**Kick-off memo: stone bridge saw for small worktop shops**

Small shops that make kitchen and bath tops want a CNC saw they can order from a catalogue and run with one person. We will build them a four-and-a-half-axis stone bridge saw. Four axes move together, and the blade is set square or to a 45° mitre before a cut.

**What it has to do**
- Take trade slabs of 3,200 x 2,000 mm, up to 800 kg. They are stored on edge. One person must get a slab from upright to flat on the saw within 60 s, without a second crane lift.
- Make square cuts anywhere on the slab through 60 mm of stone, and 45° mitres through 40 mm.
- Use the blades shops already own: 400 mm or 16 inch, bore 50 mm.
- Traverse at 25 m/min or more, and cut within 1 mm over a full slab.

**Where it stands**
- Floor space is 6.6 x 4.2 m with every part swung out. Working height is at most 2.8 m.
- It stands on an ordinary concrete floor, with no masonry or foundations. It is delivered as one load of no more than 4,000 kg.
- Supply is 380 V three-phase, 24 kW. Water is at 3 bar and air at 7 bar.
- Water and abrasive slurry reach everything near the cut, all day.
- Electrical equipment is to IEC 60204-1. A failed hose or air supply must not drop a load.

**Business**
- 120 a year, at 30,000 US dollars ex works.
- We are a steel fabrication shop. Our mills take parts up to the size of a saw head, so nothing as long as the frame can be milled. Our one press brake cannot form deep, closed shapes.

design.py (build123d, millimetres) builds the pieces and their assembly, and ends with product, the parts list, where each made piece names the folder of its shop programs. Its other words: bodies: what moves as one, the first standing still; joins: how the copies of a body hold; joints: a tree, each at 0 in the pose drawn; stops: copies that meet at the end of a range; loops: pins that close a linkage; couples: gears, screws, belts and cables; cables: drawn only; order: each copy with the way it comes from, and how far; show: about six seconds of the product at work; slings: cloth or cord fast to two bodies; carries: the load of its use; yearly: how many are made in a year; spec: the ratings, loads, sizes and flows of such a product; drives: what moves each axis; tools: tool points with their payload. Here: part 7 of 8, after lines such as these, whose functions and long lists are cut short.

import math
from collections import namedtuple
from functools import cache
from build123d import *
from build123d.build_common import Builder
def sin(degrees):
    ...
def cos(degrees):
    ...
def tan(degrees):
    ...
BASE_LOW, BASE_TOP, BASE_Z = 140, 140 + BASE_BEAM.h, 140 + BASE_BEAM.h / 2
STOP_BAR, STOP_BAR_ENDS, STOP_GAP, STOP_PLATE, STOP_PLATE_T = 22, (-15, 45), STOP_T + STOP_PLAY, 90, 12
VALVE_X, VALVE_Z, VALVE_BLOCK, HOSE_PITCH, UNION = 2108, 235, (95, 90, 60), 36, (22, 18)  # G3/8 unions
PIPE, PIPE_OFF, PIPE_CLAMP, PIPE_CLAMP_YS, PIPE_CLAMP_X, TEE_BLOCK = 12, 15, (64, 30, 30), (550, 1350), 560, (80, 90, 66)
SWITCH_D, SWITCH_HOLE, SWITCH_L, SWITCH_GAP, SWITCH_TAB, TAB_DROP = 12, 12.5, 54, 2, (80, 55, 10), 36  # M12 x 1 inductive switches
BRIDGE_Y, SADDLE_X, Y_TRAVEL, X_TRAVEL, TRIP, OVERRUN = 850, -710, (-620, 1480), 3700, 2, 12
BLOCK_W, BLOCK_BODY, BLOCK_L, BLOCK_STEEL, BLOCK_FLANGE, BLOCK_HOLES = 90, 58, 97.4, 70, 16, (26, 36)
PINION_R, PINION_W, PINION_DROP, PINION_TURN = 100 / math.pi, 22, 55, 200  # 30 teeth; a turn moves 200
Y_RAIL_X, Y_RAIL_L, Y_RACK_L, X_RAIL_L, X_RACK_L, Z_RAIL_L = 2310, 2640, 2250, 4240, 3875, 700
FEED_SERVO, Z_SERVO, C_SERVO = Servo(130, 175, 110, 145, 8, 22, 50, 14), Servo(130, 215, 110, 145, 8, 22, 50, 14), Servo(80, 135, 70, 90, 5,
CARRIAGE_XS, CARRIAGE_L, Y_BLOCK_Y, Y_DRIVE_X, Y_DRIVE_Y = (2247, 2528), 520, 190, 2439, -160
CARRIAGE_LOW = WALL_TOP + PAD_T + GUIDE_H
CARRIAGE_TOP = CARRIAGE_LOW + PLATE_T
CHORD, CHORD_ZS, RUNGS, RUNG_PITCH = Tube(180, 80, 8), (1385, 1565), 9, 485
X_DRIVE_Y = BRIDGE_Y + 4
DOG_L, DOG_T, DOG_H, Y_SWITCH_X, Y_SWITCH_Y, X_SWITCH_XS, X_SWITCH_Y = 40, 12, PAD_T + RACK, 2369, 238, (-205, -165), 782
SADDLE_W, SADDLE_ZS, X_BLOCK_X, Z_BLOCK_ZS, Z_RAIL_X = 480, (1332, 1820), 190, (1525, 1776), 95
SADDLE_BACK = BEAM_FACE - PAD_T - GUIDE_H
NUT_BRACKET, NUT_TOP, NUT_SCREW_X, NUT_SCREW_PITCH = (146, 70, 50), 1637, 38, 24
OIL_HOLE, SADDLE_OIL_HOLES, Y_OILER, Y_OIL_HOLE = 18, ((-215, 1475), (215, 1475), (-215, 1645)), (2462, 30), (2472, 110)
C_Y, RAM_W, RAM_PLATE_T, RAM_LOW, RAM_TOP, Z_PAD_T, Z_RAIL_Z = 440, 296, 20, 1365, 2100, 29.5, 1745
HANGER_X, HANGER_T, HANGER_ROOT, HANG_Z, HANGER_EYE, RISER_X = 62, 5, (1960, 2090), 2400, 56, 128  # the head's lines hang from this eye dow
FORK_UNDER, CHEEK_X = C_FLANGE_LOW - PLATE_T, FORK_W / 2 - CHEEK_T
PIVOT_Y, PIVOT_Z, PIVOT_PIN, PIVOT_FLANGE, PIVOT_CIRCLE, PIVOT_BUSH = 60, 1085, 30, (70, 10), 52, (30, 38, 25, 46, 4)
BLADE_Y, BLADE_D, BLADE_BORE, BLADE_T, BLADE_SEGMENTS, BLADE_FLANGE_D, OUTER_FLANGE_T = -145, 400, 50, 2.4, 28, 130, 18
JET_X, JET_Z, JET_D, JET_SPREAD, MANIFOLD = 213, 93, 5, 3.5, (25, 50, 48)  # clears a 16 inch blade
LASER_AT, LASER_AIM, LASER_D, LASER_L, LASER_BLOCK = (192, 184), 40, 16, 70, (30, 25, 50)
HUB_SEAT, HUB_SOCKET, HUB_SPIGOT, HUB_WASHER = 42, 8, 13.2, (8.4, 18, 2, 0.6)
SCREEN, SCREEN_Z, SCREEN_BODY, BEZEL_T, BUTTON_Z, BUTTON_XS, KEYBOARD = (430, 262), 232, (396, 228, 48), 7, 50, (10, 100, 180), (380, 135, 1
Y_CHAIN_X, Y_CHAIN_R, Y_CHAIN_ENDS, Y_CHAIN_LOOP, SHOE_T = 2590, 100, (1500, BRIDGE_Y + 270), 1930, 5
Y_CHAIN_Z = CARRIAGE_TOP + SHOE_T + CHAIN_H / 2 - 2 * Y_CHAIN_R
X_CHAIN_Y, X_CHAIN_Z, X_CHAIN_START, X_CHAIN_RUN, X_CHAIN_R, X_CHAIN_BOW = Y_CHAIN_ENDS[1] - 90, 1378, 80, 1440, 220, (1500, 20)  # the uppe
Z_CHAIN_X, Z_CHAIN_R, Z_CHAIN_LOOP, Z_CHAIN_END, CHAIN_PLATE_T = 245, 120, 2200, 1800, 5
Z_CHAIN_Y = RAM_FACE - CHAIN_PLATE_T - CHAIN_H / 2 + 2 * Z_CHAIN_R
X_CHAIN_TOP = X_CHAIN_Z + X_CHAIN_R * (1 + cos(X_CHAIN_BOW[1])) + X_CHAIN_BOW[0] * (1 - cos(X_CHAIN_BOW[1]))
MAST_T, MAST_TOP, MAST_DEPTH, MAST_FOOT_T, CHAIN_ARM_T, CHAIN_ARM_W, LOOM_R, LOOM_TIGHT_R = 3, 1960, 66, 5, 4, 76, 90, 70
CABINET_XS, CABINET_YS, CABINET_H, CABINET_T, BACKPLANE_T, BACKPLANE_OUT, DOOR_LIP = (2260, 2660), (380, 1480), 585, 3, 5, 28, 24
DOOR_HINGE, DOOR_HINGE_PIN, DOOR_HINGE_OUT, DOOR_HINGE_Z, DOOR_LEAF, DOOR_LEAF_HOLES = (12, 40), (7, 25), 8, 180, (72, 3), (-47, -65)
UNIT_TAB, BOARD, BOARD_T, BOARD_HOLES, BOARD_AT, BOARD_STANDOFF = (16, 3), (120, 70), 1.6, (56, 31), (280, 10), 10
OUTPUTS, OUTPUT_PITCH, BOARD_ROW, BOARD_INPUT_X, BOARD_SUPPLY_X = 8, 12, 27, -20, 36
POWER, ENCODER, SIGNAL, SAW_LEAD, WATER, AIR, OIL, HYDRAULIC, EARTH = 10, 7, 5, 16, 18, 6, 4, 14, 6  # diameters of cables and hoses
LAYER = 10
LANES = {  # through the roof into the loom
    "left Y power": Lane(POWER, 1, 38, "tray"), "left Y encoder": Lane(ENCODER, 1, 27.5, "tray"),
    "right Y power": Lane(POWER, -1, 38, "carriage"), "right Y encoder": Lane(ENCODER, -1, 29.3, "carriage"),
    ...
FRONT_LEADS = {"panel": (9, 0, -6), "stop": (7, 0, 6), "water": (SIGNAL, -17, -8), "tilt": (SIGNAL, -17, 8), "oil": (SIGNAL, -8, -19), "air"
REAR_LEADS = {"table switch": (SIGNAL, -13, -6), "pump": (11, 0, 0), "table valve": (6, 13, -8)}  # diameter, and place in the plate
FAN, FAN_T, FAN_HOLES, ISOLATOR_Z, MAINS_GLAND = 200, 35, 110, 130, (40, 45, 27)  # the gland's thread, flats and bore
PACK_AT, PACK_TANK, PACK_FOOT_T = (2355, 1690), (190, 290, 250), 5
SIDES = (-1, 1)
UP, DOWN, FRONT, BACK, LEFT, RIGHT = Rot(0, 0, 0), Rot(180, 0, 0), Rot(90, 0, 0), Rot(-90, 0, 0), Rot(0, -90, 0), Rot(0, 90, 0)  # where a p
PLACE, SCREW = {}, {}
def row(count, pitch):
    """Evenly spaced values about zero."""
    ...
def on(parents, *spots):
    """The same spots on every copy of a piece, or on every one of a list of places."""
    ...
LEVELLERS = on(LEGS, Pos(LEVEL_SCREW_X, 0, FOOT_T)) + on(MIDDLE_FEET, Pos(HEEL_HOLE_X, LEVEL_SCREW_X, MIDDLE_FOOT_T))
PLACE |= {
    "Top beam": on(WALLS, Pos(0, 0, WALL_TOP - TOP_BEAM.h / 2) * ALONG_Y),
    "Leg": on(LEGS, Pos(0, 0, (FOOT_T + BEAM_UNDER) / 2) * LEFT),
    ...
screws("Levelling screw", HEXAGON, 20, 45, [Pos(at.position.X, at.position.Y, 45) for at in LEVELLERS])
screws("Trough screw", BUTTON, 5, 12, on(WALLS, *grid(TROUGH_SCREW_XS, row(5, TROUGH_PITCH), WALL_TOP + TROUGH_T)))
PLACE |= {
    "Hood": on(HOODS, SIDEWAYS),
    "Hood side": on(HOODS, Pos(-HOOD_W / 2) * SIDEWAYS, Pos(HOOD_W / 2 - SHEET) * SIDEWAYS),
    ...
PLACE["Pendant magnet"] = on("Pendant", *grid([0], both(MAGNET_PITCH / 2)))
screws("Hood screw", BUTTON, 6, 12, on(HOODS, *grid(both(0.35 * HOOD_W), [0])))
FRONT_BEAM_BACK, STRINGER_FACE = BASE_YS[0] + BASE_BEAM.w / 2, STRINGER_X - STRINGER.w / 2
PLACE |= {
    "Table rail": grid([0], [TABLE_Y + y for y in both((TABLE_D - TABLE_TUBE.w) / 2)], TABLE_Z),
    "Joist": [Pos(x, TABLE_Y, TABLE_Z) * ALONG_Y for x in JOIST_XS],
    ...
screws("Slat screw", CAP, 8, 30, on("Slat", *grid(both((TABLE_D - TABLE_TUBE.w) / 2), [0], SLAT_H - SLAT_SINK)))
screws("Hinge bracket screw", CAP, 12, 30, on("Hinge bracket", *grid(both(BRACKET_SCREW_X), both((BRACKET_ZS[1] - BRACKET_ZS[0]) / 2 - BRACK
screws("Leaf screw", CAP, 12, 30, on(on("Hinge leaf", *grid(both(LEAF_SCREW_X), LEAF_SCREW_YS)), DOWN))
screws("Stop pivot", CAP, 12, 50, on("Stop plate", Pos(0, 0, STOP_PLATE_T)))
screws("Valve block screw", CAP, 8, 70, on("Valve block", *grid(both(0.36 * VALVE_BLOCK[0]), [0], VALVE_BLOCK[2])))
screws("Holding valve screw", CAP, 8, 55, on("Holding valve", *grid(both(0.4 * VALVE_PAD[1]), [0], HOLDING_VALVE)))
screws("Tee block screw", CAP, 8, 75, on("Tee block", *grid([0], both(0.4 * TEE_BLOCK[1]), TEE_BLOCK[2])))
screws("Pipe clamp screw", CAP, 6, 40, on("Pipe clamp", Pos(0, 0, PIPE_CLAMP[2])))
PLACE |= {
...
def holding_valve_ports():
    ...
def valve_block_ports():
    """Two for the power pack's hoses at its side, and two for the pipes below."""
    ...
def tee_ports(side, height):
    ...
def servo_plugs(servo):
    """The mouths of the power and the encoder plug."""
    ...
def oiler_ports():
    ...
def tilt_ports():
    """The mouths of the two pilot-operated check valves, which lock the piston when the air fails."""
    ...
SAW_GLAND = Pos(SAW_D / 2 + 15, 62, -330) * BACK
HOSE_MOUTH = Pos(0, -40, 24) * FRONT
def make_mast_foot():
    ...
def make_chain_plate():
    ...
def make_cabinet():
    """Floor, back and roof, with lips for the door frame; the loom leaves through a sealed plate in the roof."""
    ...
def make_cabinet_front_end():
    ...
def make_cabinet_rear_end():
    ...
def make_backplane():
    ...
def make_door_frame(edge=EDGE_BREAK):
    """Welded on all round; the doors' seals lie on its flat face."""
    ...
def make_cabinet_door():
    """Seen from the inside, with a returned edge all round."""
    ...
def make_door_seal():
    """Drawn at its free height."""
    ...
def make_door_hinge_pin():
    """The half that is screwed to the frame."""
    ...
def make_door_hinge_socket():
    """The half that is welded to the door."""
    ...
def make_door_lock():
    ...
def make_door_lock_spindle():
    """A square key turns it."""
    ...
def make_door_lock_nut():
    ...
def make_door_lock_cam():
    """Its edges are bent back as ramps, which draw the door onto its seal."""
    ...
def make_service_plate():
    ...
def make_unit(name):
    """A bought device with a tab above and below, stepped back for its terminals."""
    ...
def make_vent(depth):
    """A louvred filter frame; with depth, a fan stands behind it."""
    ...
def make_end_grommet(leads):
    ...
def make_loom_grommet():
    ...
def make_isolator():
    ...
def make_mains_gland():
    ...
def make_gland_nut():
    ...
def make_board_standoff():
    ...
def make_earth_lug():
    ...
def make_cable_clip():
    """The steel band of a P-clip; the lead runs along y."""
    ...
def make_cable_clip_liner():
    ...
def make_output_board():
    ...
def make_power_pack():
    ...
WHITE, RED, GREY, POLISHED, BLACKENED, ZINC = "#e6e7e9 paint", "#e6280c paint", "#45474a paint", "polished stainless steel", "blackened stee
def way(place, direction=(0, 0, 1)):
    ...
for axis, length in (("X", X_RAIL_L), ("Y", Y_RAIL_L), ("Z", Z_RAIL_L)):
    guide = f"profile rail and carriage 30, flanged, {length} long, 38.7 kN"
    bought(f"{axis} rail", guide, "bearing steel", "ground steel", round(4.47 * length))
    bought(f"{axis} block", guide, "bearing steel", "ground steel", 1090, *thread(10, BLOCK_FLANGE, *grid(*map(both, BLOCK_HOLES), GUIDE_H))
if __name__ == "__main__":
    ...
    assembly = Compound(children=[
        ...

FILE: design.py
        PLACE["Mast foot"][0] * make_mast_foot(),  # Mast foot-1
        PLACE["Chain plate"][0] * make_chain_plate(),  # Chain plate-1
        *[at * make_screw(*SCREW["Chain screw"]) for at in PLACE["Chain screw"]],  # Chain screw
        *[at * make_nut(6, 5.2) for at in PLACE["Chain nut"]],  # Chain nut
        *[at * make_screw(*SCREW["Chain shoe screw"]) for at in PLACE["Chain shoe screw"]],  # Chain shoe screw
        *[at * make_screw(*SCREW["Mast screw"]) for at in PLACE["Mast screw"]],  # Mast screw
        *[at * make_screw(*SCREW["Chain plate screw"]) for at in PLACE["Chain plate screw"]],  # Chain plate screw
        PLACE["Cabinet"][0] * make_cabinet(),  # Cabinet-1
        PLACE["Cabinet front end"][0] * make_cabinet_front_end(),  # Cabinet front end-1
        PLACE["Cabinet rear end"][0] * make_cabinet_rear_end(),  # Cabinet rear end-1
        PLACE["Backplane"][0] * make_backplane(),  # Backplane-1
        *[at * make_cabinet_door() for at in PLACE["Cabinet door"]],  # Cabinet door
        PLACE["Door frame"][0] * make_door_frame(),  # Door frame-1
        *[at * make_door_seal() for at in PLACE["Door seal"]],  # Door seal
        *[at * make_door_hinge_pin() for at in PLACE["Door hinge pin"]],  # Door hinge pin
        *[at * make_door_hinge_socket() for at in PLACE["Door hinge socket"]],  # Door hinge socket
        *[at * make_door_lock() for at in PLACE["Door lock"]],  # Door lock
        *[at * make_door_lock_spindle() for at in PLACE["Door lock spindle"]],  # Door lock spindle
        *[at * make_door_lock_nut() for at in PLACE["Door lock nut"]],  # Door lock nut
        *[at * make_door_lock_cam() for at in PLACE["Door lock cam"]],  # Door lock cam
        *[at * make_screw(*SCREW["Cam screw"]) for at in PLACE["Cam screw"]],  # Cam screw
        *[at * make_screw(*SCREW["Door hinge screw"]) for at in PLACE["Door hinge screw"]],  # Door hinge screw
        PLACE["Grommet"][0] * make_end_grommet(FRONT_LEADS),  # Grommet-1
        PLACE["Rear grommet"][0] * make_end_grommet(REAR_LEADS),  # Rear grommet-1
        PLACE["Loom grommet"][0] * make_loom_grommet(),  # Loom grommet-1
        PLACE["Filter fan"][0] * make_vent(FAN_T),  # Filter fan-1
        PLACE["Outlet filter"][0] * make_vent(10),  # Outlet filter-1
        PLACE["Isolator"][0] * make_isolator(),  # Isolator-1
        PLACE["Mains gland"][0] * make_mains_gland(),  # Mains gland-1
        PLACE["Gland nut"][0] * make_gland_nut(),  # Gland nut-1
        *[at * make_board_standoff() for at in PLACE["Board standoff"]],  # Board standoff
        PLACE["Output board"][0] * make_output_board(),  # Output board-1
        PLACE["Service plate"][0] * make_service_plate(),  # Service plate-1
        PLACE["Power pack"][0] * make_power_pack(),  # Power pack-1
        PLACE["Inverter"][0] * make_unit("Inverter"),  # Inverter-1
        *[at * make_unit("Servo drive") for at in PLACE["Servo drive"]],  # Servo drive
        PLACE["Motion controller"][0] * make_unit("Motion controller"),  # Motion controller-1
        PLACE["Power supply"][0] * make_unit("Power supply"),  # Power supply-1
        PLACE["Mains filter"][0] * make_unit("Mains filter"),  # Mains filter-1
        PLACE["Circuit breaker"][0] * make_unit("Circuit breaker"),  # Circuit breaker-1
        *[at * make_unit("Main contactor") for at in PLACE["Main contactor"]],  # Main contactor
        PLACE["Branch breakers"][0] * make_unit("Branch breakers"),  # Branch breakers-1
        PLACE["Pump starter"][0] * make_unit("Pump starter"),  # Pump starter-1
        PLACE["Safety relay"][0] * make_unit("Safety relay"),  # Safety relay-1
        PLACE["Terminal rail"][0] * make_unit("Terminal rail"),  # Terminal rail-1
        PLACE["Air unit"][0] * make_unit("Air unit"),  # Air unit-1
        PLACE["Tilt valve"][0] * make_unit("Tilt valve"),  # Tilt valve-1
        PLACE["Water valve"][0] * make_unit("Water valve"),  # Water valve-1
        PLACE["Oil pump"][0] * make_unit("Oil pump"),  # Oil pump-1
        *[at * make_screw(*SCREW["Cabinet unit screw"]) for at in PLACE["Cabinet unit screw"]],  # Cabinet unit screw
        *[at * make_screw(*SCREW["Service unit screw"]) for at in PLACE["Service unit screw"]],  # Service unit screw
        *[at * make_screw(*SCREW["Sill screw"]) for at in PLACE["Sill screw"]],  # Sill screw
        PLACE["Earth screw"][0] * make_screw(*SCREW["Earth screw"]),  # Earth screw-1
        *[at * make_screw(*SCREW["Earth bolt"]) for at in PLACE["Earth bolt"]],  # Earth bolt
        *[at * make_earth_lug() for at in PLACE["Earth lug"]],  # Earth lug
        *[at * make_nut(6, 5.2) for at in PLACE["Earth nut"]],  # Earth nut
        *[at * make_cable_clip() for at in PLACE["Cable clip"]],  # Cable clip
        *[at * make_cable_clip_liner() for at in PLACE["Cable clip liner"]],  # Cable clip liner
        *[at * make_screw(*SCREW["Clip screw"]) for at in PLACE["Clip screw"]],  # Clip screw
        *[at * make_nut(5, 4.7) for at in PLACE["Clip nut"]],  # Clip nut
        *[at * make_screw(*SCREW["Board screw"]) for at in PLACE["Board screw"]],  # Board screw
        *[at * make_screw(*SCREW["Vent screw"]) for at in PLACE["Vent screw"]],  # Vent screw
        *[at * make_screw(*SCREW["Isolator screw"]) for at in PLACE["Isolator screw"]],  # Isolator screw
        *[at * make_nut(4, 3.2) for at in PLACE["Vent nut"]],  # Vent nut
        *[at * make_nut(4, 3.2) for at in PLACE["Isolator nut"]],  # Isolator nut
    ])


# ================================================================== what moves as one
def copies(*names):
    """"Leg" names all copies, "Leg-3" one, and "Leg 2/4" the second quarter of them."""
    found = []
    for name in names:
        piece, _, share = name.rpartition(" ")
        if name in PLACE:
            found += [f"{name}-{n + 1}" for n in range(len(PLACE[name]))]
        elif "/" in share:
            k, parts = map(int, share.split("/"))
            size = len(PLACE[piece]) // parts
            found += copies(piece)[(k - 1) * size:k * size]
        else:
            found.append(name)
    return found


def shares(name, parts, *ks):
    return [f"{name} {k}/{parts}" for k in ks]


def drive_case(k):
    return [f"Feed {part} {k}/3" for part in ("reducer", "reducer screw", "servo", "servo screw")] + [f"Jack block-{k}", f"Jack screw-{k}"]


FEEDS = {"left Y": "Y pinion-1", "right Y": "Y pinion-2", "X": "X pinion-1"}
HANDS, ENDS = {"left": 1, "right": 2}, {"front": 1, "rear": 2}
BODIES = {
    "frame": ["Front base beam"],
    "table": ["Table rail", "Joist", "Inner noggin", "Outer noggin", "Inner deck", "Outer deck", "Slat", "Slat screw", "Hinge pad", "Hinge rib", "Hinge leaf", "Leaf dowel", "Leaf screw", "Knuckle",
              "Knuckle bush", "Table lug", "Lift pin 2/2", "Lift circlip 2/2", "Stop bar", "Stop plate", "Stop pivot", "Stop plunger"],
    **{f"{hand} {part.lower()}": [f"{part}-{k}"] for hand, k in HANDS.items() for part in ("Slab stop", "Stop plunger pin", "Lift rod")},
    **{f"{hand} lift barrel": [f"Lift barrel-{k}", f"Holding valve-{k}", f"Holding valve screw {k}/2"] for hand, k in HANDS.items()},
    "bridge": ["Y block", "Y block screw", "Carriage plate", "Post foot", "Post dowel", "Post bolt", "End post", "Post cap", "Chord", "Rung", "X rail pad", "X datum pin", "X rail", "X rail screw",
               "X rack pad", "X rack", "X rack screw", "X buffer post", "X switch dog", "Buffer 3/3", "Buffer stud 3/3", *shares("Inductive switch", 9, 2, 3), *shares("Switch nut", 9, 2, 3),
               "Bellows bracket", "Housing", "Housing inner side", "Housing left side", "Housing right side", "Housing skirt", "Housing screw", "Skirt screw", "X tray",
               "X tray bracket", "Chain shoe", "Chain shoe screw", "Oil distributor 2/2", "Oiler screw 2/2", *drive_case(1), *drive_case(2), *shares("Bellows screw", 12, 2, 4, 5, 7, 9, 12),
               *shares("Chain screw", 6, 2, 3), *shares("Chain nut", 6, 2, 3), "Concertina bellows Y front", "Concertina bellows Y rear"],
    **{f"{feed} pinion": [pinion, f"Feed reducer output-{k}", f"Pinion washer-{k}", f"Pinion screw-{k}"] for k, (feed, pinion) in enumerate(FEEDS.items(), 1)},
    **{f"{feed} rotor": [f"Feed servo shaft-{k}", f"Feed reducer input-{k}"] for k, feed in enumerate(FEEDS, 1)},
    "saddle": ["X block", "X block screw", "Saddle plate", "Drive shelf", "Shelf screw", "Striker", *drive_case(3), "Motor cover", "Motor cover front", "Motor cover screw", "Z block",
               "Z block screw", "Nut bracket", "Nut bracket screw", "Ball nut", "Nut screw", "Oil distributor 1/2", "Oiler screw 1/2", "Chain arm", "Mast", "Mast foot", "Mast screw",
               *shares("Inductive switch", 9, 4, 5), *shares("Switch nut", 9, 4, 5), *shares("Bellows screw", 12, 10, 11), *shares("Chain screw", 6, 4, 5), *shares("Chain nut", 6, 4, 5),
               "Inductive switch-8", "Switch nut-8", "Z bellows screw 2/2", "Screw bellows screw 2/2",
               "Concertina bellows X left", "Concertina bellows X right", "Cable drag chain X", "Cable drag chain Z"],
    "ram": ["Ram plate", "Ram floor", "Ram web", "Ram shelf", "Z rail pad", "Z rail", "Z rail screw", "Z buffer lug", "Z buffer stud", "Z buffer", "Thrust block", "Thrust block screw",
            "Thrust outer ring", "Bearing retainer", "Retainer screw", "Foot block", "Foot block screw", "Foot outer ring", "Z reducer", "Z reducer screw", "Z servo", "Z servo screw",
            "Wave reducer", "Wave flange screw", "Deck pillar", "Motor deck", "Deck screw", "C servo", "C servo screw", "Motor nut plate", "Coupling guard", "Coupling guard screw",
            "Z switch dog", "Ram pan", "Concertina bellows Z", "Screw bellows", "Z bellows screw 1/2", "Screw bellows screw 1/2", "Cable hanger", "Hanger grommet",
            "Inductive switch-9", "Switch nut-9", "Sleeve outer ring", "Toothed belt", "Lower ram cover",
            "Upper ram cover", "Ram cover lid", "Raised panel", "Ram cover screw", "Chain plate", "Chain plate screw", "Chain screw 6/6", "Chain nut 6/6"],
    "Z screw": ["Ball screw", "Thrust inner ring", "Foot inner ring", "Screw circlip", "Bearing spacer", "Screw lock nut", "Coupling", "Coupling set screw", "Z reducer output"],
    "Z rotor": ["Z servo shaft", "Z reducer input"],
    "C input": ["Wave reducer input", "Large pulley", "Pulley screw"],
    "C rotor": ["C servo shaft", "Small pulley", "Pulley set screw"],
    "fork": ["Wave reducer output", "Wave output screw", "C flange", "C flag screw", "Cable sleeve", "Sleeve inner ring", "Sleeve circlip", "Fork top", "Fork screw", "Cheek", "Anchor lug",
             "Stop block", "Stop screw", "Stop nut", "Fork hood", "Fork hood screw", "Pivot pin", "Pivot shim", "Pivot screw", "Tilt pin-1", "Tilt nut-1",
             *shares("Inductive switch", 9, 6, 7), *shares("Switch nut", 9, 6, 7)],
    "tilt barrel": ["Tilt barrel"],
    "tilt rod": ["Tilt rod"],
    "cradle": ["Cradle plate", "Cradle ear", "Pivot bush", "Tilt lever", "Tilt pin-2", "Tilt nut-2", "Saw motor", "Saw motor screw", "Guard plate", "Guard screw", "Guard rim", "Guard face",
               "Guard lug", "Star knob", "Knob stud", "Guard pin", "Nut cap rim", "Nut cap face", "Nut cap boss", "Nut cap screw", "Water manifold", "Manifold screw", "Hose elbow", "Laser holder",
               "Laser holder screw", "Line laser", "Laser set screw"],
    "spindle": ["Saw shaft", "Inner flange", "Blade", "Outer flange", "Blade nut"],
    **{f"{end} door": [f"Cabinet door-{k}", f"Door seal-{k}", f"Door hinge socket {k}/2", f"Door lock-{k}", f"Door lock nut-{k}", f"Earth bolt-{k + 1}", f"Earth lug-{k + 2}", f"Earth nut-{k + 1}"]
       for end, k in ENDS.items()},
    **{f"{end} door lock": [f"Door lock spindle-{k}", f"Door lock cam-{k}", f"Cam screw-{k}"] for end, k in ENDS.items()},

    "console arm": ["Hub tube", "Hub plate", "Hub bush", "Arm tube", "Elbow back", "Elbow side", "Arm upright", "Swivel sleeve", "Swivel lug", "Swivel knob", "Swivel knob stud"],
    "console": ["Swivel spigot", "Swivel stop screw", "Spigot screw", "Console base", "Console shell", "Console side", "Console screw", "Panel PC", "Panel gasket", "Panel glass",
                "Panel screw", "Keyboard", "Keyboard screw", *BUTTONS, *[f"{name} contacts" for name in BUTTONS]],
}

# ================================================================== assembly and joins
ABOVE, BELOW, BEFORE, BEHIND, FROM_LEFT, FROM_RIGHT = [0, 0, 1], [0, 0, -1], [0, -1, 0], [0, 1, 0], [-1, 0, 0], [1, 0, 0]
JOINS = []


def join(names, **partners):
    """Joins copies to others, like to like in the order of their numbers: join(["Toe gusset"], weld="Leg")."""
    for kind, others in partners.items():
        for other in [others] if isinstance(others, str) else others:
            ours, theirs = copies(*names), copies(other)
            count = max(len(ours), len(theirs))
            JOINS.extend([ours[n * len(ours) // count], theirs[n * len(theirs) // count], kind] for n in range(count))


def put(*names, by=ABOVE, travel=300, **partners):
    """One step, in which the pieces come by that way."""
    join(names, **partners)
    return [{"put": copies(*names), "from": by, "travel": travel}]


def fit(*names, sense=1, travel=None, **partners):
    """Steps for screws, pins and the like: each copy comes along its own axis."""
    join(names, **partners)
    steps = []
    for name in names:
        ways = {}
        for copy in copies(name):
            piece, _, number = copy.rpartition("-")
            ways.setdefault(tuple(way(PLACE[piece][int(number) - 1], (0, 0, sense))), []).append(copy)
        steps += [{"put": these, "from": list(by), "travel": travel or SCREW[piece].length + 2} for by, these in ways.items()]
    return steps


def aside(name, *steps, by=ABOVE, travel=300):
    """A group that is built on the bench and then put in as one."""
    inner = [step for run in steps for step in run]
    return [*[step for step in inner if "group" in step], {"group": name, "steps": [step for step in inner if "group" not in step]}, {"put": [f"@{name}"], "from": by, "travel": travel}]


def guide(axis, by, sense=1):
    """Rails with their blocks on; the blocks are run aside for the screws that they cover."""
    blocks, holes = PLACE[f"{axis} block"], zip(copies(f"{axis} rail screw"), PLACE[f"{axis} rail screw"])
    covered = [copy for copy, hole in holes if min((hole.position - at.position).length for at in blocks) < BLOCK_L / 2 + 10]
    shift = {copy: way(at, (1.3 * sense * BLOCK_L, 0, 0)) for copy, at in zip(copies(f"{axis} block"), blocks)}
    return [*put(f"{axis} rail", f"{axis} block", by=by), {"put": [copy for copy in copies(f"{axis} rail screw") if copy not in covered], "from": by, "travel": 60},
            {"put": covered, "from": by, "travel": 60, "aside": shift}]


def feed_gearing(k, pinion):
    """Reducer and pinion, while the plate can still be reached from below."""
    return [*put(f"Feed reducer-{k}", f"Feed reducer output-{k}", f"Feed reducer input-{k}"), *fit(f"Feed reducer screw {k}/3"), *put(pinion, by=BELOW, travel=80),
            *put(f"Pinion washer-{k}", by=BELOW, travel=30), *fit(f"Pinion screw-{k}", f"Jack screw-{k}")]


def feed_motor(k):
    return [*put(f"Feed servo-{k}", f"Feed servo shaft-{k}", travel=80), *fit(f"Feed servo screw {k}/3")]


def door(k, side):
    """Built on the bench and set on its seal; the hinge pins are then pushed up into their sockets and screwed on."""
    steps = aside(f"door {k}", put(f"Cabinet door-{k}"), put(f"Door hinge socket {k}/2", by=[0, side, 0], travel=30, weld=f"Cabinet door-{k}"),
                  fit(f"Door seal-{k}", travel=30, glue=f"Cabinet door-{k}"), put(f"Door lock-{k}", f"Door lock spindle-{k}", by=FROM_RIGHT, travel=40),
                  fit(f"Door lock nut-{k}", f"Door lock cam-{k}", travel=30), fit(f"Cam screw-{k}", f"Earth bolt-{k + 1}"), fit(f"Earth lug-{k + 2}", f"Earth nut-{k + 1}", travel=15))
    return [*steps[:-1], {"put": [f"@door {k}"], "path": [[0, 25 * side, 0], [300, 0, 0]]},
            {"put": copies(f"Door hinge pin {k}/2"), "path": [[0, 0, -DOOR_HINGE_PIN[1] - 5], [100, 0, 0]]}, *fit(f"Door hinge screw {k}/2")]


FRAME_STEPS = [
    *put("Foot plate", "Middle foot plate"), *put("Leg", weld="Foot plate"), *put("Toe gusset", weld=("Leg", "Foot plate")),
    *put("Middle foot", weld="Middle foot plate"), *put("Left sill", travel=900, weld="Leg 1/2"), *put("Right sill", travel=900, weld="Leg 2/2"),
    *put("Front base beam", travel=900, weld=("Left sill", "Right sill", *shares("Middle foot", 5, 1, 2, 3))),
    *put("Rear base beam", travel=900, weld=("Left sill", "Right sill", *shares("Middle foot", 5, 4, 5))), *put("Stringer", weld=("Front base beam", "Rear base beam")),
    *put("Base lug 1/2", by=BEHIND, weld="Middle foot-1"), *put("Base lug 2/2", by=BEHIND, weld="Middle foot-3"), *put("Rest pad", "Switch tab", weld="Rear base beam"),
    *put("Hinge seat", by=BEFORE, weld="Front base beam"), *put("Top beam", weld="Leg"), *put("Rear tie", weld="Top beam"),
    *[step for k in (1, 2) for step in (*put(f"Front brace-{k}", by=BEFORE, travel=400, weld=(f"Top beam-{k}", f"Leg-{2 * k - 1}")),
                                        *put(f"Rear brace-{k}", by=BEHIND, travel=800, weld=(f"Top beam-{k}", f"Leg-{2 * k}")))],
    *put("Wall pocket", by=FROM_RIGHT, weld=("Left sill", "Top beam-1")), *put("Pocket end", by=FROM_RIGHT, weld="Wall pocket"),
    *put("Left skin", travel=900, weld=("Top beam-1", "Leg 1/2")), *put("Right skin", travel=900, weld=("Top beam-2", "Leg 2/2")),
    *put("Lifting lug 1/2", weld="Left skin"), *put("Lifting lug 2/2", weld="Right skin"), *put("Wall end plate", weld="Top beam"),
    *put("Y rail pad", weld="Top beam"), *put("Y rack pad", weld="Top beam"), *put("Y buffer post", weld="Top beam"), *put("Y switch dog", weld="Top beam-2"),
    *put("Y tray bracket", by=FROM_RIGHT, weld="Top beam-2"),
    *put("Y tray", weld="Y tray bracket"), *put("Arm pad", by=BEFORE, weld="Leg-3"),
    *[step for k in range(1, len(LEVELLERS) + 1) for step in aside(f"levelling screw {k}", put(f"Levelling screw-{k}"), put(f"Levelling nut-{k}", by=BELOW, travel=40), travel=40)],
    *put("Inner trough", "Outer trough"), *fit("Trough screw"), *put("Y datum pin", travel=30, press="Y rail pad"), *guide("Y", ABOVE), *put("Y rack"), *fit("Y rack screw"),
]
TABLE_BAYS = (("Outer", 1, 1), ("Inner", 1, 2), ("Inner", 2, 3), ("Outer", 2, 4))  # with the joist to the left of each
TABLE_STEPS = [
    *aside("left hinge bracket", put("Hinge bracket-1"), put("Hinge ear 1/2", by=BEFORE, weld="Hinge bracket-1"), by=BEFORE),
    *aside("right hinge bracket", put("Hinge bracket-2"), put("Hinge ear 2/2", by=BEFORE, weld="Hinge bracket-2"), by=BEFORE), *fit("Hinge bracket screw"),
    *put("Valve block", by=BEFORE), *fit("Valve block screw"), *fit("Inductive switch-1", travel=80), *fit("Switch nut-1", "Front switch nut-1", travel=40),
    *fit("Tee block", "Pipe clamp", travel=100), *fit("Tee block screw", "Pipe clamp screw"),
    *[step for hand, k in HANDS.items() for step in aside(f"{hand} lift cylinder", put(f"Lift barrel-{k}", f"Lift rod-{k}"), fit(f"Holding valve-{k}", travel=30), fit(f"Holding valve screw {k}/2"))],
    *fit("Lift pin 1/2", sense=-1, travel=100), *fit("Lift circlip 1/2", travel=20),
    *aside("table", put("Table rail"), put("Joist", weld=shares("Table rail", 2, 1, 2)), *[put(f"{part} noggin-{k}", weld=shares("Joist", 5, first, first + 1)) for part, k, first in TABLE_BAYS],
           *[put(f"{part} deck-{k}", weld=(*shares("Table rail", 2, 1, 2), *shares("Joist", 5, first, first + 1), f"{part} noggin-{k}")) for part, k, first in TABLE_BAYS],
           put("Hinge pad", by=BELOW, weld="Table rail-1"), put("Hinge rib", weld=("Hinge pad", "Table rail-1")),
           put("Table lug 1/2", by=BELOW, weld="Joist-2"), put("Table lug 2/2", by=BELOW, weld="Joist-4"), put("Stop bar", by=BEFORE, weld="Table rail-1"),
           put("Stop plate", by=BEFORE, weld="Stop bar"), [{"put": [f"Slab stop-{k}"], "path": [[s * STOP_PLATE, 0, 0], [0, -100, 0]]} for k, s in ((1, 1), (2, -1))], fit("Stop pivot"),
           put("Stop plunger", "Stop plunger pin", by=BEFORE, travel=30),
           *[aside(f"{hand} hinge leaf", put(f"Hinge leaf-{k}"), put(f"Knuckle-{k}", by=BELOW, weld=f"Hinge leaf-{k}"), fit(f"Knuckle bush-{k}", travel=40, press=f"Knuckle-{k}"),
                   put(f"Leaf dowel {k}/2", travel=40, press=f"Hinge leaf-{k}"), by=BELOW) for hand, k in HANDS.items()], fit("Leaf screw"), put("Slat"), fit("Slat screw", travel=100), travel=1000),
    *fit("Hinge pin", sense=-1, travel=100), *fit("Hinge circlip", travel=20),
    *fit("Lift pin 2/2", sense=-1, travel=100), *fit("Lift circlip 2/2", travel=20),
]
BEAM_STEPS = [
    *[step for hand, k in HANDS.items() for step in aside(f"{hand} carriage", put(f"Carriage plate-{k}"), put(f"Jack block-{k}", weld=f"Carriage plate-{k}"),
                                                          put(f"Post dowel {k}/2", travel=60, press=f"Carriage plate-{k}"),
                                                          feed_gearing(k, f"Y pinion-{k}"), feed_motor(k),
                                                          fit(f"Oil distributor-{k + 2}", travel=30), fit(f"Oiler screw {k + 2}/4"))],
    *fit("Y block screw"), *put("Chain shoe"), *fit("Chain shoe screw"),
    *aside("beam", put("Chord-1"), put("Rung", weld="Chord-1"), put("Chord-2", weld="Rung"), put("End post", travel=600, weld=shares("Chord", 2, 1, 2)), put("Post cap", weld="End post"),
           put("Post foot", by=BELOW, weld="End post"), put("X rail pad", by=BEFORE, weld="Chord"), put("X rack pad", "X buffer post", "X switch dog", weld="Chord-2"),
           put("Bellows bracket", by=BEFORE, weld="End post"), put("X tray bracket", by=BEHIND, weld="Chord-1"), put("X tray-1", weld="X tray bracket 1/2"),
           put("X tray-2", weld="X tray bracket 2/2"), put("X datum pin", by=BEFORE, travel=30, press="X rail pad"), guide("X", BEFORE), put("X rack"), fit("X rack screw"), travel=600),
    *fit("Post bolt"), *[step for k in range(1, 7) for step in aside(f"buffer {k}", put(f"Buffer stud-{k}", f"Buffer-{k}"), by=way(PLACE["Buffer"][k - 1]), travel=40)],
    *fit(*shares("Inductive switch", 9, 2, 3), travel=60), *fit(*shares("Switch nut", 9, 2, 3), travel=30),
]
RAM_STEPS = aside(
    "ram", put("Ram floor"), put("Ram plate", weld="Ram floor"), put("Ram web", weld=("Ram floor", "Ram plate")), put("Ram shelf", weld="Ram plate"),
    put("Ram pan", by=BELOW, weld="Ram floor"), put("Cable hanger", by=BEFORE, weld="Ram plate"), put("Z switch dog", by=BEHIND, weld="Ram plate"),
    put("Z rail pad", "Z buffer lug", by=BEHIND, weld="Ram plate"), guide("Z", BEHIND, -1), put("Concertina bellows Z", by=BEHIND), fit("Z bellows screw"), fit("Hanger grommet", travel=20),
    put("Z buffer stud-1", "Z buffer-1", by=BELOW, travel=30), put("Z buffer stud-2", "Z buffer-2", travel=100),
    aside("ball screw", put("Ball screw", "Ball nut"), put("Nut bracket", by=BELOW), fit("Nut screw"), put("Screw bellows", by=BELOW), fit("Screw bellows screw 2/2"),
          put("Foot inner ring", "Foot outer ring", by=BELOW, travel=40),
          put("Screw circlip", by=BELOW, travel=20), put("Foot block", by=BELOW, travel=50), fit("Screw bellows screw 1/2"), put("Thrust block", travel=130),
          *[put(f"Thrust inner ring-{k}", f"Thrust outer ring-{k}", travel=110) for k in (1, 2)], put("Bearing retainer", travel=80), fit("Retainer screw"),
          put("Bearing spacer", travel=80), put("Screw lock nut", travel=60), put("Coupling", travel=40), by=BEHIND),
    fit("Thrust block screw", "Foot block screw"), put("Z reducer", "Z reducer output", "Z reducer input"), fit(*copies("Z reducer screw"), "Coupling set screw"),
    put("Coupling guard", by=BEHIND), fit("Coupling guard screw"), put("Z servo", "Z servo shaft", travel=80), fit("Z servo screw"),
    put("Wave reducer", "Wave reducer output", "Wave reducer input", by=BELOW), fit("Wave flange screw"), put("Large pulley", travel=30), fit("Pulley screw"),
    fit("Inductive switch-9", travel=60), fit("Switch nut-9", travel=30),
    aside("C flange", put("C flange"), put("Cable sleeve", by=BELOW, press="C flange"), fit("C flag screw"), by=BELOW), fit("Wave output screw"),
    put("Sleeve circlip-1", travel=30), put("Deck pillar", travel=80),
    aside("C motor", put("Motor deck"), put("Sleeve outer ring", "Sleeve inner ring", travel=30), put("C servo", "C servo shaft", travel=60),
          put("Motor nut plate", by=BELOW, travel=50), fit("C servo screw"),
          put("Small pulley", by=BELOW, travel=50), fit("Pulley set screw"), travel=100),
    # The belt is endless: it lies slack on the large pulley before the deck comes, is lifted over the small one, and the motor is slid back
    [{"put": copies("Toothed belt"), "in_place": "wound"}], fit("Deck screw"), put("Sleeve circlip-2", travel=20), put("Chain plate", by=BEFORE), fit("Chain plate screw"),
    aside("saddle", put("Drive shelf"), put("Striker", by=BELOW, weld="Drive shelf"), put("Jack block-3", weld="Drive shelf"), feed_gearing(3, "X pinion"), feed_motor(3),
          fit(*shares("Inductive switch", 9, 4, 5), travel=60), fit(*shares("Switch nut", 9, 4, 5), travel=30), put("Saddle plate", by=BEFORE), fit("Shelf screw"),
          fit("Inductive switch-8", travel=60), fit("Switch nut-8", travel=40), by=BEHIND),
    fit("Z block screw", "Nut bracket screw"), travel=600) + fit("X block screw") + put("Oil distributor 1/2", by=BEFORE) + fit("Oiler screw 1/2")
join(["Thrust inner ring", "Foot inner ring"], press="Ball screw")
join(["Sleeve outer ring"], press="Motor deck")
join(["Foot outer ring"], press="Foot block")
join(["Lifting lug-1", "Lifting lug-3"], weld="Front base beam")
join(["Lifting lug-2", "Lifting lug-4"], weld="Rear base beam")
join(["Pendant magnet"], magnet="Hood-3")
join(["Panel glass", "Panel PC"], glue="Panel gasket")
HEAD_STEPS = [
    *aside("fork", put("Fork top"), put("Cheek", "Anchor lug", by=BELOW, weld="Fork top"), put("Stop block", by=FROM_LEFT, travel=80, weld="Cheek-2"), by=BELOW, travel=100),
    *fit("Fork screw", travel=320),
    *[step for k in (1, 2) for step in aside(f"stop screw {k}", put(f"Stop screw-{k}"), fit(f"Stop nut-{k}", sense=-1, travel=50), by=way(TILT_STOPS[k - 1]), travel=40)],
    *fit(*shares("Inductive switch", 9, 6, 7), travel=60), *fit(*shares("Switch nut", 9, 6, 7), travel=50), *put("Tilt barrel", "Tilt rod", by=BELOW), *fit("Tilt pin-1", travel=140),
    *fit("Tilt nut-1", travel=20),
    *aside("cradle", put("Cradle plate"), put("Cradle ear", "Tilt lever", weld="Cradle plate"), fit("Pivot bush", travel=40, press="Cradle ear"), put("Saw motor", "Saw shaft", by=BELOW),
           fit("Saw motor screw"),
           aside("guard plate", put("Guard plate"), put("Guard pin", by=BEFORE, travel=20, press="Guard plate"),
                 put("Water manifold", "Laser holder", by=BEFORE), fit("Manifold screw", "Laser holder screw"), fit("Hose elbow", travel=30),
                 fit("Line laser", travel=80), fit("Laser set screw"), by=BEFORE), fit("Guard screw"), by=BELOW, travel=250),
    *put("Pivot shim", by=BELOW, travel=400), *fit("Pivot pin", travel=150), *fit("Pivot screw"), *fit("Tilt pin-2", travel=60), *fit("Tilt nut-2", travel=20),
    *put("Fork hood", by=BEFORE), *fit("Fork hood screw"),
    *[step for part in ("Inner flange", "Blade", "Outer flange", "Blade nut") for step in put(part, by=BEFORE, travel=100)],
    *aside("guard", put("Guard face"), put("Guard rim", by=BEHIND, weld="Guard face"), put("Guard lug", by=BEHIND, weld="Guard rim"),
           aside("nut cap", put("Nut cap rim"), put("Nut cap face", by=BEFORE, weld="Nut cap rim"), put("Nut cap boss", by=BEFORE, weld="Nut cap face"), by=BEFORE),
           fit("Nut cap screw"), by=BEFORE), *put("Star knob", "Knob stud", by=BEHIND, travel=30),
]
SERVICE_STEPS = [
    *put("Power pack", by=FROM_RIGHT, travel=400), *put("Service plate", by=FROM_RIGHT),
    *aside("cabinet", put("Cabinet"), put("Backplane", by=BEFORE, travel=1200, weld="Cabinet"),
           put("Cabinet front end", by=BEFORE, weld="Cabinet"), put("Cabinet rear end", by=BEHIND, weld="Cabinet"),
           put("Door frame", by=FROM_RIGHT, weld=("Cabinet", "Cabinet front end", "Cabinet rear end")),
           fit("Mains gland", travel=60), [{"put": copies("Gland nut"), "path": [[0, 0, 100], [0, 100, 0], [200, 0, 0]]}],
           fit("Grommet", travel=60, snap="Cabinet front end"), fit("Rear grommet", travel=60, snap="Cabinet rear end"), fit("Loom grommet", travel=60),
           fit("Filter fan", "Outlet filter", travel=60), fit("Vent screw", "Earth bolt-1", "Clip screw", travel=20),
           fit("Vent nut", "Earth lug-2", travel=15), [{"put": copies("Cable clip", "Cable clip liner"), "path": [[0, 0, 100], [200, 0, 0]]}],
           fit("Earth nut-1", "Clip nut", travel=15), by=FROM_RIGHT, travel=500),
    *fit(*copies("Sill screw"), travel=60), *put(*UNITS, "Board standoff", "Earth lug-1", by=FROM_RIGHT, travel=400), *put("Output board", by=FROM_RIGHT, travel=400),
    *fit("Cabinet unit screw", "Service unit screw", "Board screw", "Earth screw"), *fit("Isolator", travel=90), *fit("Isolator screw"), *fit("Isolator nut", travel=15),
    *[step for k, s in zip(ENDS.values(), SIDES) for step in door(k, s)],
    *put("Chain arm"), *aside("mast", put("Mast foot"), put("Mast", weld="Mast foot")), *fit("Mast screw"),
    *put("Cable drag chain Y", "Cable drag chain Z", travel=500), {"put": copies("Cable drag chain X"), "path": [[0, 0, 60], [0, 300, 0]]},
    *fit(*shares("Chain screw", 6, *range(1, 7))), *fit(*shares("Chain nut", 6, *range(1, 7)), travel=15),
]
COVER_STEPS = [
    *aside("motor cover", put("Motor cover-1"), put("Motor cover-2", weld="Motor cover-1"), put("Motor cover front", by=BEFORE, weld="Motor cover"), travel=400), *fit("Motor cover screw"),
    *aside("ram cover", put("Lower ram cover"), put("Upper ram cover", weld="Lower ram cover"), put("Ram cover lid", weld="Upper ram cover"), put("Raised panel", by=BEFORE, weld="Upper ram cover"),
           by=BEFORE, travel=400), *fit("Ram cover screw"),
    *put("Concertina bellows Y front", "Concertina bellows Y rear"),
    *put("Concertina bellows X left", "Concertina bellows X right", by=BEFORE, travel=400), *fit("Bellows screw"),
    *[step for hand, k in HANDS.items() for step in aside(
        f"{hand} housing", put(f"Housing-{k}"), put(f"Housing inner side-{k}", f"Housing {hand} side", by=BELOW, travel=700, weld=f"Housing-{k}"), travel=700)],
    *put("Housing skirt-1", by=FROM_RIGHT), *put("Housing skirt-2", by=FROM_LEFT), *fit("Housing screw", "Skirt screw"),
    *[step for k in (1, 2, 3, 4) for step in aside(
        f"hood {k}", put(f"Hood-{k}"), put(f"Hood side {k}/4", weld=f"Hood-{k}"),
        *([put(f"Chin-{(k + 1) // 2}", by=BELOW, weld=f"Hood-{k}"), put(f"Chin side {(k + 1) // 2}/2", by=BELOW, weld=f"Chin-{(k + 1) // 2}")] if k % 2 else []),
        by=BEFORE if k % 2 else BEHIND)],
    *fit("Hood screw"), *aside("pendant", put("Pendant"), put("Pendant magnet", by=BEHIND, glue="Pendant"), by=BEFORE),
]
CONSOLE_STEPS = [
    *aside("arm bracket", put("Arm bracket"), put("Bracket ear", by=BEFORE, weld="Arm bracket"), by=BEFORE), *fit("Arm bracket screw"),
    *aside("console arm", put("Hub tube"), put("Hub plate", by=BEFORE, weld="Hub tube"), put("Arm tube", by=FROM_RIGHT, weld=("Hub tube", "Hub plate-2")),
           put("Elbow back", by=FROM_RIGHT, weld="Arm tube"),
           put("Elbow side", by=FROM_RIGHT, weld=("Arm tube", "Elbow back")), put("Arm upright", weld=("Elbow back", "Elbow side")), put("Swivel sleeve", weld="Arm upright"),
           put("Swivel lug", by=BEHIND, weld="Swivel sleeve"), fit("Hub bush", travel=40, press="Hub plate"), by=BEFORE),
    *put("Hub pin", by=BELOW, travel=180), {"put": copies("Hub cap"), "path": [[0, 0, HUB_SPIGOT + 1], [0, -100, 0]]}, *put("Hub washer", by=BEFORE), *fit("Hub screw"),
    *aside("console", put("Console base"), put("Swivel spigot", by=BELOW), fit("Spigot screw", "Swivel stop screw"),
           aside("console front", put("Console shell"), put("Console side", travel=600, weld="Console shell"),
                 put("Panel PC", "Panel gasket", "Panel glass", by=way(CONSOLE_PANEL)), fit("Panel screw"),
                 fit("Keyboard", *BUTTONS, travel=40), fit("Keyboard screw"), fit(*[f"{name} contacts" for name in BUTTONS], travel=30), by=way(CONSOLE, BEFORE), travel=500),
           fit("Console screw"), travel=100), *put("Swivel knob", "Swivel knob stud", by=BEHIND, travel=30),
]

# ================================================================== cables, pipes and hoses
# 380 V 3~, 56 A at most, in single cores of 16 mm2 (76 A): gland > isolator > 63 A breaker with residual current release > filter > two contactors in series > branch breakers;
#   50 A breaker > 10 mm2 > inverter (37 A) > saw motor (30 A, its thermistor in the same cable);
#   25 A breaker > 4 mm2 > fused terminal rail > five servo drives (8 A, 24 A peak) > left Y, right Y, X, Z and C motors, each by a power and an encoder cable;
#   terminal rail > pump starter > power pack (5 A). Ahead of the contactors, the filter feeds the 24 V supply through the 4 A breaker.
# Earth: mains > terminal rail > a stud each on the frame, the cabinet and both doors; the motor cables' earth cores reach carriages, saddle, ram and head.
# 24 V, 10 A: supply > terminal rail > controller, safety relay, the five drives' logic and the Z brake on its drive's output (2.3 A), panel PC (2 A) and output board (4.6 A).
# Output board, from the controller: 1 water valve, 2 and 3 tilt valve, 4 oil pump, 5 laser, 6 fan, 7 and 8 the power pack's valve.
# Controller inputs: the stop signal, five overtravel switches (Y, X, Z), the C switch, which checks the encoder's count at every turn, two tilt switches, the table-down switch,
#   and the switches for air pressure, water flow and oil level, the last two in their units' own cables. The pendant is wireless. The table moves only while its key is held.
# The emergency stop's two channels open the safety relay. Its instant contacts tell the controller, the inverter and the drives to brake; its delayed ones then take away
#   the safe torque off of the inverter and of all five drives, and drop both contactors, whose mirror contacts it checks. The start button resets it.
# The lines to the head are made for 360 degrees of twist a metre. They hang free for 1.1 m from the hanger down the C axis: 320 degrees a metre at either end of C.
BEND, WATER_BEND, MAINS_CORE, INVERTER_CORE, DRIVE_CORE = 3.6, 3.3, 8, 7, 5  # bend radii in diameters; diameters
CABLES = []


def ahead(mouth, distance):
    return (mouth * Pos(0, 0, distance)).position


def laid(d, *corners, bend=BEND):
    """Points along straight runs with rounded corners; a body's name among the corners says what the next ones lie on."""
    marks = []
    for corner in corners:
        if isinstance(corner, str):
            body = corner
        else:
            marks.append((body, corner.position if isinstance(corner, Location) else Vector(corner)))
    ways = [(b - a).normalized() for (_, a), (_, b) in zip(marks, marks[1:])]
    points = [(*marks[0], ways[0])]
    for (body, corner), come, go in zip(marks[1:], ways, ways[1:]):
        half, radius = come.get_angle(go) / 2, bend * d
        if half < 1.5:
            points.append((body, corner, go))
        else:
            crest = corner + (go - come).normalized() * (radius / cos(half) - radius)
            points += [(body, corner - come * radius * tan(half), come), (body, crest, (come + go).normalized()), (body, corner + go * radius * tan(half), go)]
    return points + [(*marks[-1], ways[-1])]


def cable(d, *stretches, finish="black rubber"):
    """A cable of stretches, each of which starts where the last one ends."""
    points = stretches[0] + [mark for stretch in stretches[1:] for mark in stretch[1:]]
    CABLES.append({"d": d, "finish": finish, "through": [[body, [round(v, 2) for v in at], [round(v, 4) for v in heading]] for body, at, heading in points]})


def wire(d, *corners, **look):
    cable(d, laid(d, *corners), **look)


def terminal(name, end, across=0, number=1):
    """A terminal in the lower (-1) or upper (1) row of a unit."""
    _, height, depth = UNITS[name].size
    return PLACE[name][number - 1] * Pos(across, end * 0.43 * height, 0.7 * depth)


def output(number):
    return PLACE["Output board"][0] * Pos(row(OUTPUTS, OUTPUT_PITCH)[number - 1], -BOARD_ROW, BOARD_T)


def at_x(x, place):
    return x, place.position.Y, place.position.Z


# ---- the loom: out of the cabinet's roof, through the three chains, into the ram
CLIMB = math.degrees(math.acos(2 - (X_CHAIN_Z - Y_CHAIN_Z) / (2 * Y_CHAIN_R)))

Y_STEPS, X_STEPS, Z_STEPS = CHAINS.values()
LOOM_START = Plane((Y_CHAIN_X, Y_CHAIN_ENDS[0] - LOOM_TIGHT_R, Y_CHAIN_Z - LOOM_TIGHT_R), x_dir=ABOVE, z_dir=FROM_RIGHT).location
LOOM = {
    "Y chain": [("frame", Turn(LOOM_TIGHT_R, 90, 180))],
    "carriage": [("frame", Y_STEPS[0]), ("frame", Y_STEPS[1]), ("bridge", Y_STEPS[2]), ("bridge", Turn(LOOM_R, 90, -90))],
    "tray": [("bridge", Turn(Y_CHAIN_R, CLIMB, 180)), ("bridge", Turn(Y_CHAIN_R, CLIMB))],
    "saddle": [("bridge", Run(Y_CHAIN_X - LOOM_R - 2 * Y_CHAIN_R * sin(CLIMB) - X_CHAIN_START)), ("bridge", X_STEPS[0]), ("bridge", X_STEPS[1]._replace(roll=180)),
               ("saddle", X_STEPS[2]._replace(roll=180)), ("saddle", X_STEPS[3])],
    "ram": [("saddle", Turn(LOOM_R, 90, 90)), ("saddle", Run(X_CHAIN_Y - LOOM_R - LOOM_TIGHT_R - Z_CHAIN_Y)), ("saddle", Turn(LOOM_TIGHT_R)),
            ("saddle", Run(Z_CHAIN_LOOP - X_CHAIN_TOP - LOOM_TIGHT_R)), ("saddle", Z_STEPS[1]._replace(roll=180)), ("ram", Z_STEPS[2]), ("ram", Turn(LOOM_TIGHT_R, 90, 90))],
}


def loom(layer, across, goal):
    """One lane of the loom, as far as that stage."""
    frame, lane = LOOM_START, Pos(0, LAYER * layer, across)
    places = [("frame", frame)]
    for stage in list(LOOM)[:list(LOOM).index(goal) + 1]:
        for body, step in LOOM[stage]:
            parts = math.ceil(step.angle / 45) if isinstance(step, Turn) else 1
            places += [(body, after(frame, [step], length_of(step) * (k + 1) / parts)) for k in range(parts)]
            frame = after(frame, [step])
    return [(body, (at * lane).position, Vector(way(at, (1, 0, 0)))) for body, at in places]


def feed(name, source, run_on, *corners):
    """From a terminal in the cabinet along a lane of the loom, straight on for a bit, and by those corners to its end."""
    d, *lane = LANES[name]
    run = loom(*lane)
    start, (body, end, heading) = run[0][1], run[-1]
    cable(d, laid(d, "frame", source, at_x(start.X, source), start - Vector(0, 0, BEND * d + 4), start), run, laid(d, body, end, end + heading * run_on, *corners))


def hose(d, source, lane, run_on, *corners, bend=BEND, **look):
    """The same from the service plate, over the cabinet's roof."""
    run, roof = loom(*lane)[2:], BASE_TOP + CABINET_H + d / 2 + 1
    start, (body, end, heading) = run[0][1], run[-1]
    lead = laid(d, "frame", source, at_x(start.X, source), (start.X, source.position.Y, roof), (start.X, start.Y - 300, roof), start - Vector(0, 130), start)
    cable(d, lead, run, laid(d, body, end, end + heading * run_on, *corners, bend=bend), **look)


def servo_feed(number, axis, motor, servo, *routes):
    """A drive's power and encoder cable; a route ends with how far in front of its plug the last corner lies."""
    for kind, end, plug, (run_on, *corners, reach) in zip(("power", "encoder"), SIDES, on([motor], *servo_plugs(servo)), routes):
        feed(f"{axis} {kind}", terminal("Servo drive", end, 0, number), run_on, *corners, ahead(plug, reach), plug)


def head(x, y, z):
    """A point counted from the C axis."""
    return C_AXIS * Pos(x, y, z)


def sleeve(x, y, low):
    """Up inside the ram's cover, through the hanger's eye, and down the hollow C axis, where the lines twist."""
    riser = head(RISER_X - x, 110 + y, 1900), head(RISER_X - x, y, HANG_Z - 150), head(RISER_X - x, y, HANG_Z - x)
    return *riser, head(x, y, HANG_Z - x), head(x, y, HANG_Z - 80), "fork", head(x, y, FORK_UNDER + 10), head(x, y, low)


def switch_lead(number):
    return PLACE["Inductive switch"][number - 1] * Pos(0, 0, SWITCH_L)


def controller(k):
    return terminal("Motion controller", 1, row(11, 12)[k])


def side_lane(y, z, x):
    """Beside the X chain in its tray, to that x."""
    return (1900, y, z), (x, y, z)


LEFT_Y, RIGHT_Y, X_SERVO = PLACE["Feed servo"]
SAW_INLET, WATER_INLET, LASER_LEAD = SPINDLE_FACE * SAW_GLAND, PLACE["Hose elbow"][0] * HOSE_MOUTH, PLACE["Line laser"][0] * Pos(0, 0, LASER_L)
servo_feed(1, "left Y", LEFT_Y, FEED_SERVO, (150, *side_lane(960, 1357, -2300), 179), (180, *side_lane(972, 1356, -2300), 191))
servo_feed(2, "right Y", RIGHT_Y, FEED_SERVO, (45, 211), (30, 220))
servo_feed(3, "X", X_SERVO, FEED_SERVO, (40, head(195, 591, 2020), head(70, 560, 2020), 40), (28, head(183, 581.5, 1971.5), 76.5))
servo_feed(4, "Z", PLACE["Z servo"][0], Z_SERVO, (68, 40), (45, 62))
servo_feed(5, "C", C_MOTOR, C_SERVO, (72, 40), (88, 27))
feed("switch 2", controller(1), 22, (2478, 990, 1245), (2514, 930, 1245), (2514, 600, 1245), ahead(switch_lead(2), 69), switch_lead(2))
feed("switch 3", controller(2), 22, (2478, 1040, 1255), ahead(switch_lead(3), 79), switch_lead(3))
for number, y in ((4, 510), (5, 502)):
    feed(f"switch {number}", controller(14 - number), 22, head(177, y, 1750), head(X_SWITCH_XS[number - 4], y, 1750), ahead(switch_lead(number), 49), switch_lead(number))
feed("switch 8", controller(4), 22, head(177, 518, 1757), head(-150, 518, 1757), head(-150, 305, 1757), ahead(switch_lead(8), 51), switch_lead(8))
feed("switch 9", controller(5), 60, head(115, -113, 1733), ahead(switch_lead(9), 335), switch_lead(9))
feed("saw", terminal("Inverter", -1, 36), 62, *sleeve(3, 12, 1225), head(50, 190, 1200), "cradle", ahead(SAW_INLET, 110), SAW_INLET)
# The laser's lead and the water hose pass from fork to cradle at the tilt axis, so that a mitre doesn't pull on them; the hose hangs in a loop behind the guard.
feed("laser", output(5), 64, *sleeve(17, 0, 1250), head(88, 30, 1232), head(88, PIVOT_Y, PIVOT_Z - 5), "cradle", head(88, -92, PIVOT_Z - 5), head(88, -92, 1162),
     head(88, BLADE_Y, 1162), ahead(LASER_LEAD, 25), LASER_LEAD)
for number, spot, z in ((6, (15, 6.5), 1262), (7, (9, 0), 1250)):
    feed(f"switch {number}", controller(number + 1), 70 - spot[0], *sleeve(*spot, z), head(90, 180, z), head(165, 180, z - 60), ahead(switch_lead(number), 28), switch_lead(number))
hose(WATER, terminal("Water valve", 1), (1, -16, "ram"), 66, *sleeve(3, -12, 1250), head(30, -91, 1190), head(JET_X, -91, 1135),
     "cradle", head(JET_X, PIVOT_Y, PIVOT_Z), head(JET_X, PIVOT_Y, ahead(WATER_INLET, 80).Z), ahead(WATER_INLET, 80), WATER_INLET, bend=WATER_BEND)
for port, across, side in zip(on("Tilt barrel", *tilt_ports()), (-40, -33), SIDES):
    hose(AIR, terminal("Tilt valve", 1, across), (1, across, "ram"), 42, *sleeve(-7, 3.2 * side, 1240), head(75, 40 * side - 15, 1170), "tilt barrel", ahead(port, 50), port, finish="#2060c0 plastic")

# ---- way oil: a line to each of four distributors, and from them to all twelve blocks, the three pinions and the ball nut
OIL_LINE, BLOCK_PORT = "#d8d4c0 plastic", (BLOCK_L / 2 - 7, BLOCK_BODY / 2 - 1)  # a block's port lies in the side of its end cap


def oil_ports(number, side):
    """A distributor's two rows of ports, each from the middle of its link outward."""
    ports = on(PLACE["Oil distributor"][number - 1:number], *on(oiler_ports(), Pos(0, 0, 14)))
    return ports[:3][::side], ports[3:][::side]


def oil_line(body, port, reach, *corners):
    wire(OIL, body, port, ahead(port, reach), *corners, finish=OIL_LINE)


for k, s in zip(HANDS.values(), SIDES):
    (to_z, to_low_x, to_high_x), (spare, to_high_z, inlet) = oil_ports(k, s)
    y, behind, hole = to_z.position.Y - C_Y, SADDLE_BACK + 20 - C_Y, SADDLE_OIL_HOLES[k - 1]
    for port, dz, z in ((to_low_x, -3, CHORD_ZS[0] + BLOCK_PORT[1]), (to_high_x, 3, CHORD_ZS[1] - BLOCK_PORT[1])):
        oil_line("saddle", port, 15, head(hole[0], y - 4, hole[1] + dz), head(hole[0], behind, hole[1] + dz), head(s * (X_BLOCK_X + BLOCK_PORT[0]), behind, z))
    low, high = Z_BLOCK_ZS[0] + BLOCK_PORT[0], Z_BLOCK_ZS[1] - BLOCK_PORT[0]
    oil_line("saddle", to_z, 25, head(s * 180, y, to_z.position.Z - 25), head(s * 180, y, low), head(s * (Z_RAIL_X + BLOCK_PORT[1]), y, low))
    oil_line("saddle", to_high_z, high - to_high_z.position.Z, head(s * (Z_RAIL_X + BLOCK_PORT[1]), y, high))
    if s > 0:
        oil_line("saddle", spare, NUT_TOP + 7 - spare.position.Z, head(170, 230, NUT_TOP + 7), head(27.5, 230, NUT_TOP + 7))
        hose(OIL, terminal("Oil pump", -1), (1, -27, "saddle"), 20, head(175, 617, 1945), head(160, 220, 1945), ahead(inlet, 100), inlet, finish=OIL_LINE)
    else:
        x, z = SADDLE_OIL_HOLES[2]
        oil_line("saddle", spare, z - spare.position.Z, head(x, 305, z), head(0, 305, z + 6), head(0, X_DRIVE_Y - PINION_R - C_Y, z + 6))
        hose(OIL, terminal("Oil pump", -1, -12), (0, -32, "saddle"), 20, head(175, 622, 1953), head(160, 310, 1953), head(-234, 310, 1953), ahead(inlet, 240), inlet, finish=OIL_LINE)
for k, s, lane, *route in ((3, -1, (0, 39, "tray"), 165, *side_lane(966, 1364, -2300), (-Y_OIL_HOLE[0], 966, 1364)), (4, 1, (0, 17, "carriage"), 28)):
    (to_rear, _, inlet), (to_front, to_pinion, _) = oil_ports(k, s)
    for port, end in ((to_front, -1), (to_rear, 1)):
        y, z = port.position.Y + 25 * end, CARRIAGE_LOW - 7
        oil_line("bridge", port, 25, (s * 2415, y, z), (s * Y_RAIL_X, y, z), (s * Y_RAIL_X, BRIDGE_Y + end * (Y_BLOCK_Y - BLOCK_L / 2), z))
    oil_line("bridge", to_pinion, 80, (s * (Y_DRIVE_X + 11), BRIDGE_Y + Y_DRIVE_Y + PINION_R, CARRIAGE_TOP - PINION_DROP + 5))
    x, y = s * Y_OIL_HOLE[0], BRIDGE_Y + Y_OIL_HOLE[1]
    hose(OIL, terminal("Oil pump", -1, 12 * k - 24), lane, *route, (x, y, 1195), (x, y, inlet.position.Z), inlet, finish=OIL_LINE)

# ---- table hydraulics: power pack > hoses > valve block > clamped steel pipes > tee block > hoses with swivel ends > a holding valve on each cylinder
VALVE_PORTS = on("Valve block", *valve_block_ports())
for port, y, x in zip(VALVE_PORTS, (1770, 1800), (2227, 2246)):
    low = 100 + (port.position.Z - VALVE_Z) / 2
    wire(HYDRAULIC, "frame", (PACK_AT[0] + 60, y, 630), (2520, y, 630), (2520, y, low), (x, port.position.Y, low), at_x(x, port), port)
for port, inlet, low in zip(VALVE_PORTS[2:], on("Tee block", *tee_ports(1, PIPE_OFF))[::-1], (125, 100)):
    (start, y, _), x, (_, front, z) = port.position, STRINGER_FACE - PIPE_OFF, inlet.position
    wire(PIPE, "frame", port, (start, y, low), (x, y, low), (x, y - 110, low), (x, y - 230, z), (x, front, z), inlet, finish=ZINC)
for (hand, k), side in zip(HANDS.items(), SIDES):
    for outlet, port in zip(on("Tee block", *tee_ports(side, TEE_BLOCK[2] - PIPE_OFF)), on(PLACE["Holding valve"][k - 1:k], *holding_valve_ports())):
        wire(HYDRAULIC, "frame", outlet, ahead(outlet, 90), (side * 370, port.position.Y + 130, outlet.position.Z - 150), f"{hand} lift barrel", ahead(port, 90), port)

# ---- out of the cabinet's ends
def lead_out(name, source, clear, *corners, **look):
    hole, (d, *spot) = (CONSOLE_OUT, FRONT_LEADS[name]) if name in FRONT_LEADS else (PACK_OUT, REAR_LEADS[name])
    mouth = hole * Pos(*spot)
    wire(d, "frame", source, at_x(mouth.position.X, source), ahead(mouth, -40), ahead(mouth, clear), *corners, **look)


PC_INLET, STOP_LEAD = CONSOLE_PANEL * Pos(-60, SCREEN_Z - SCREEN_BODY[1] / 2, -24) * FRONT, PLACE["Emergency stop contacts"][0] * Pos(0, 0, 45)
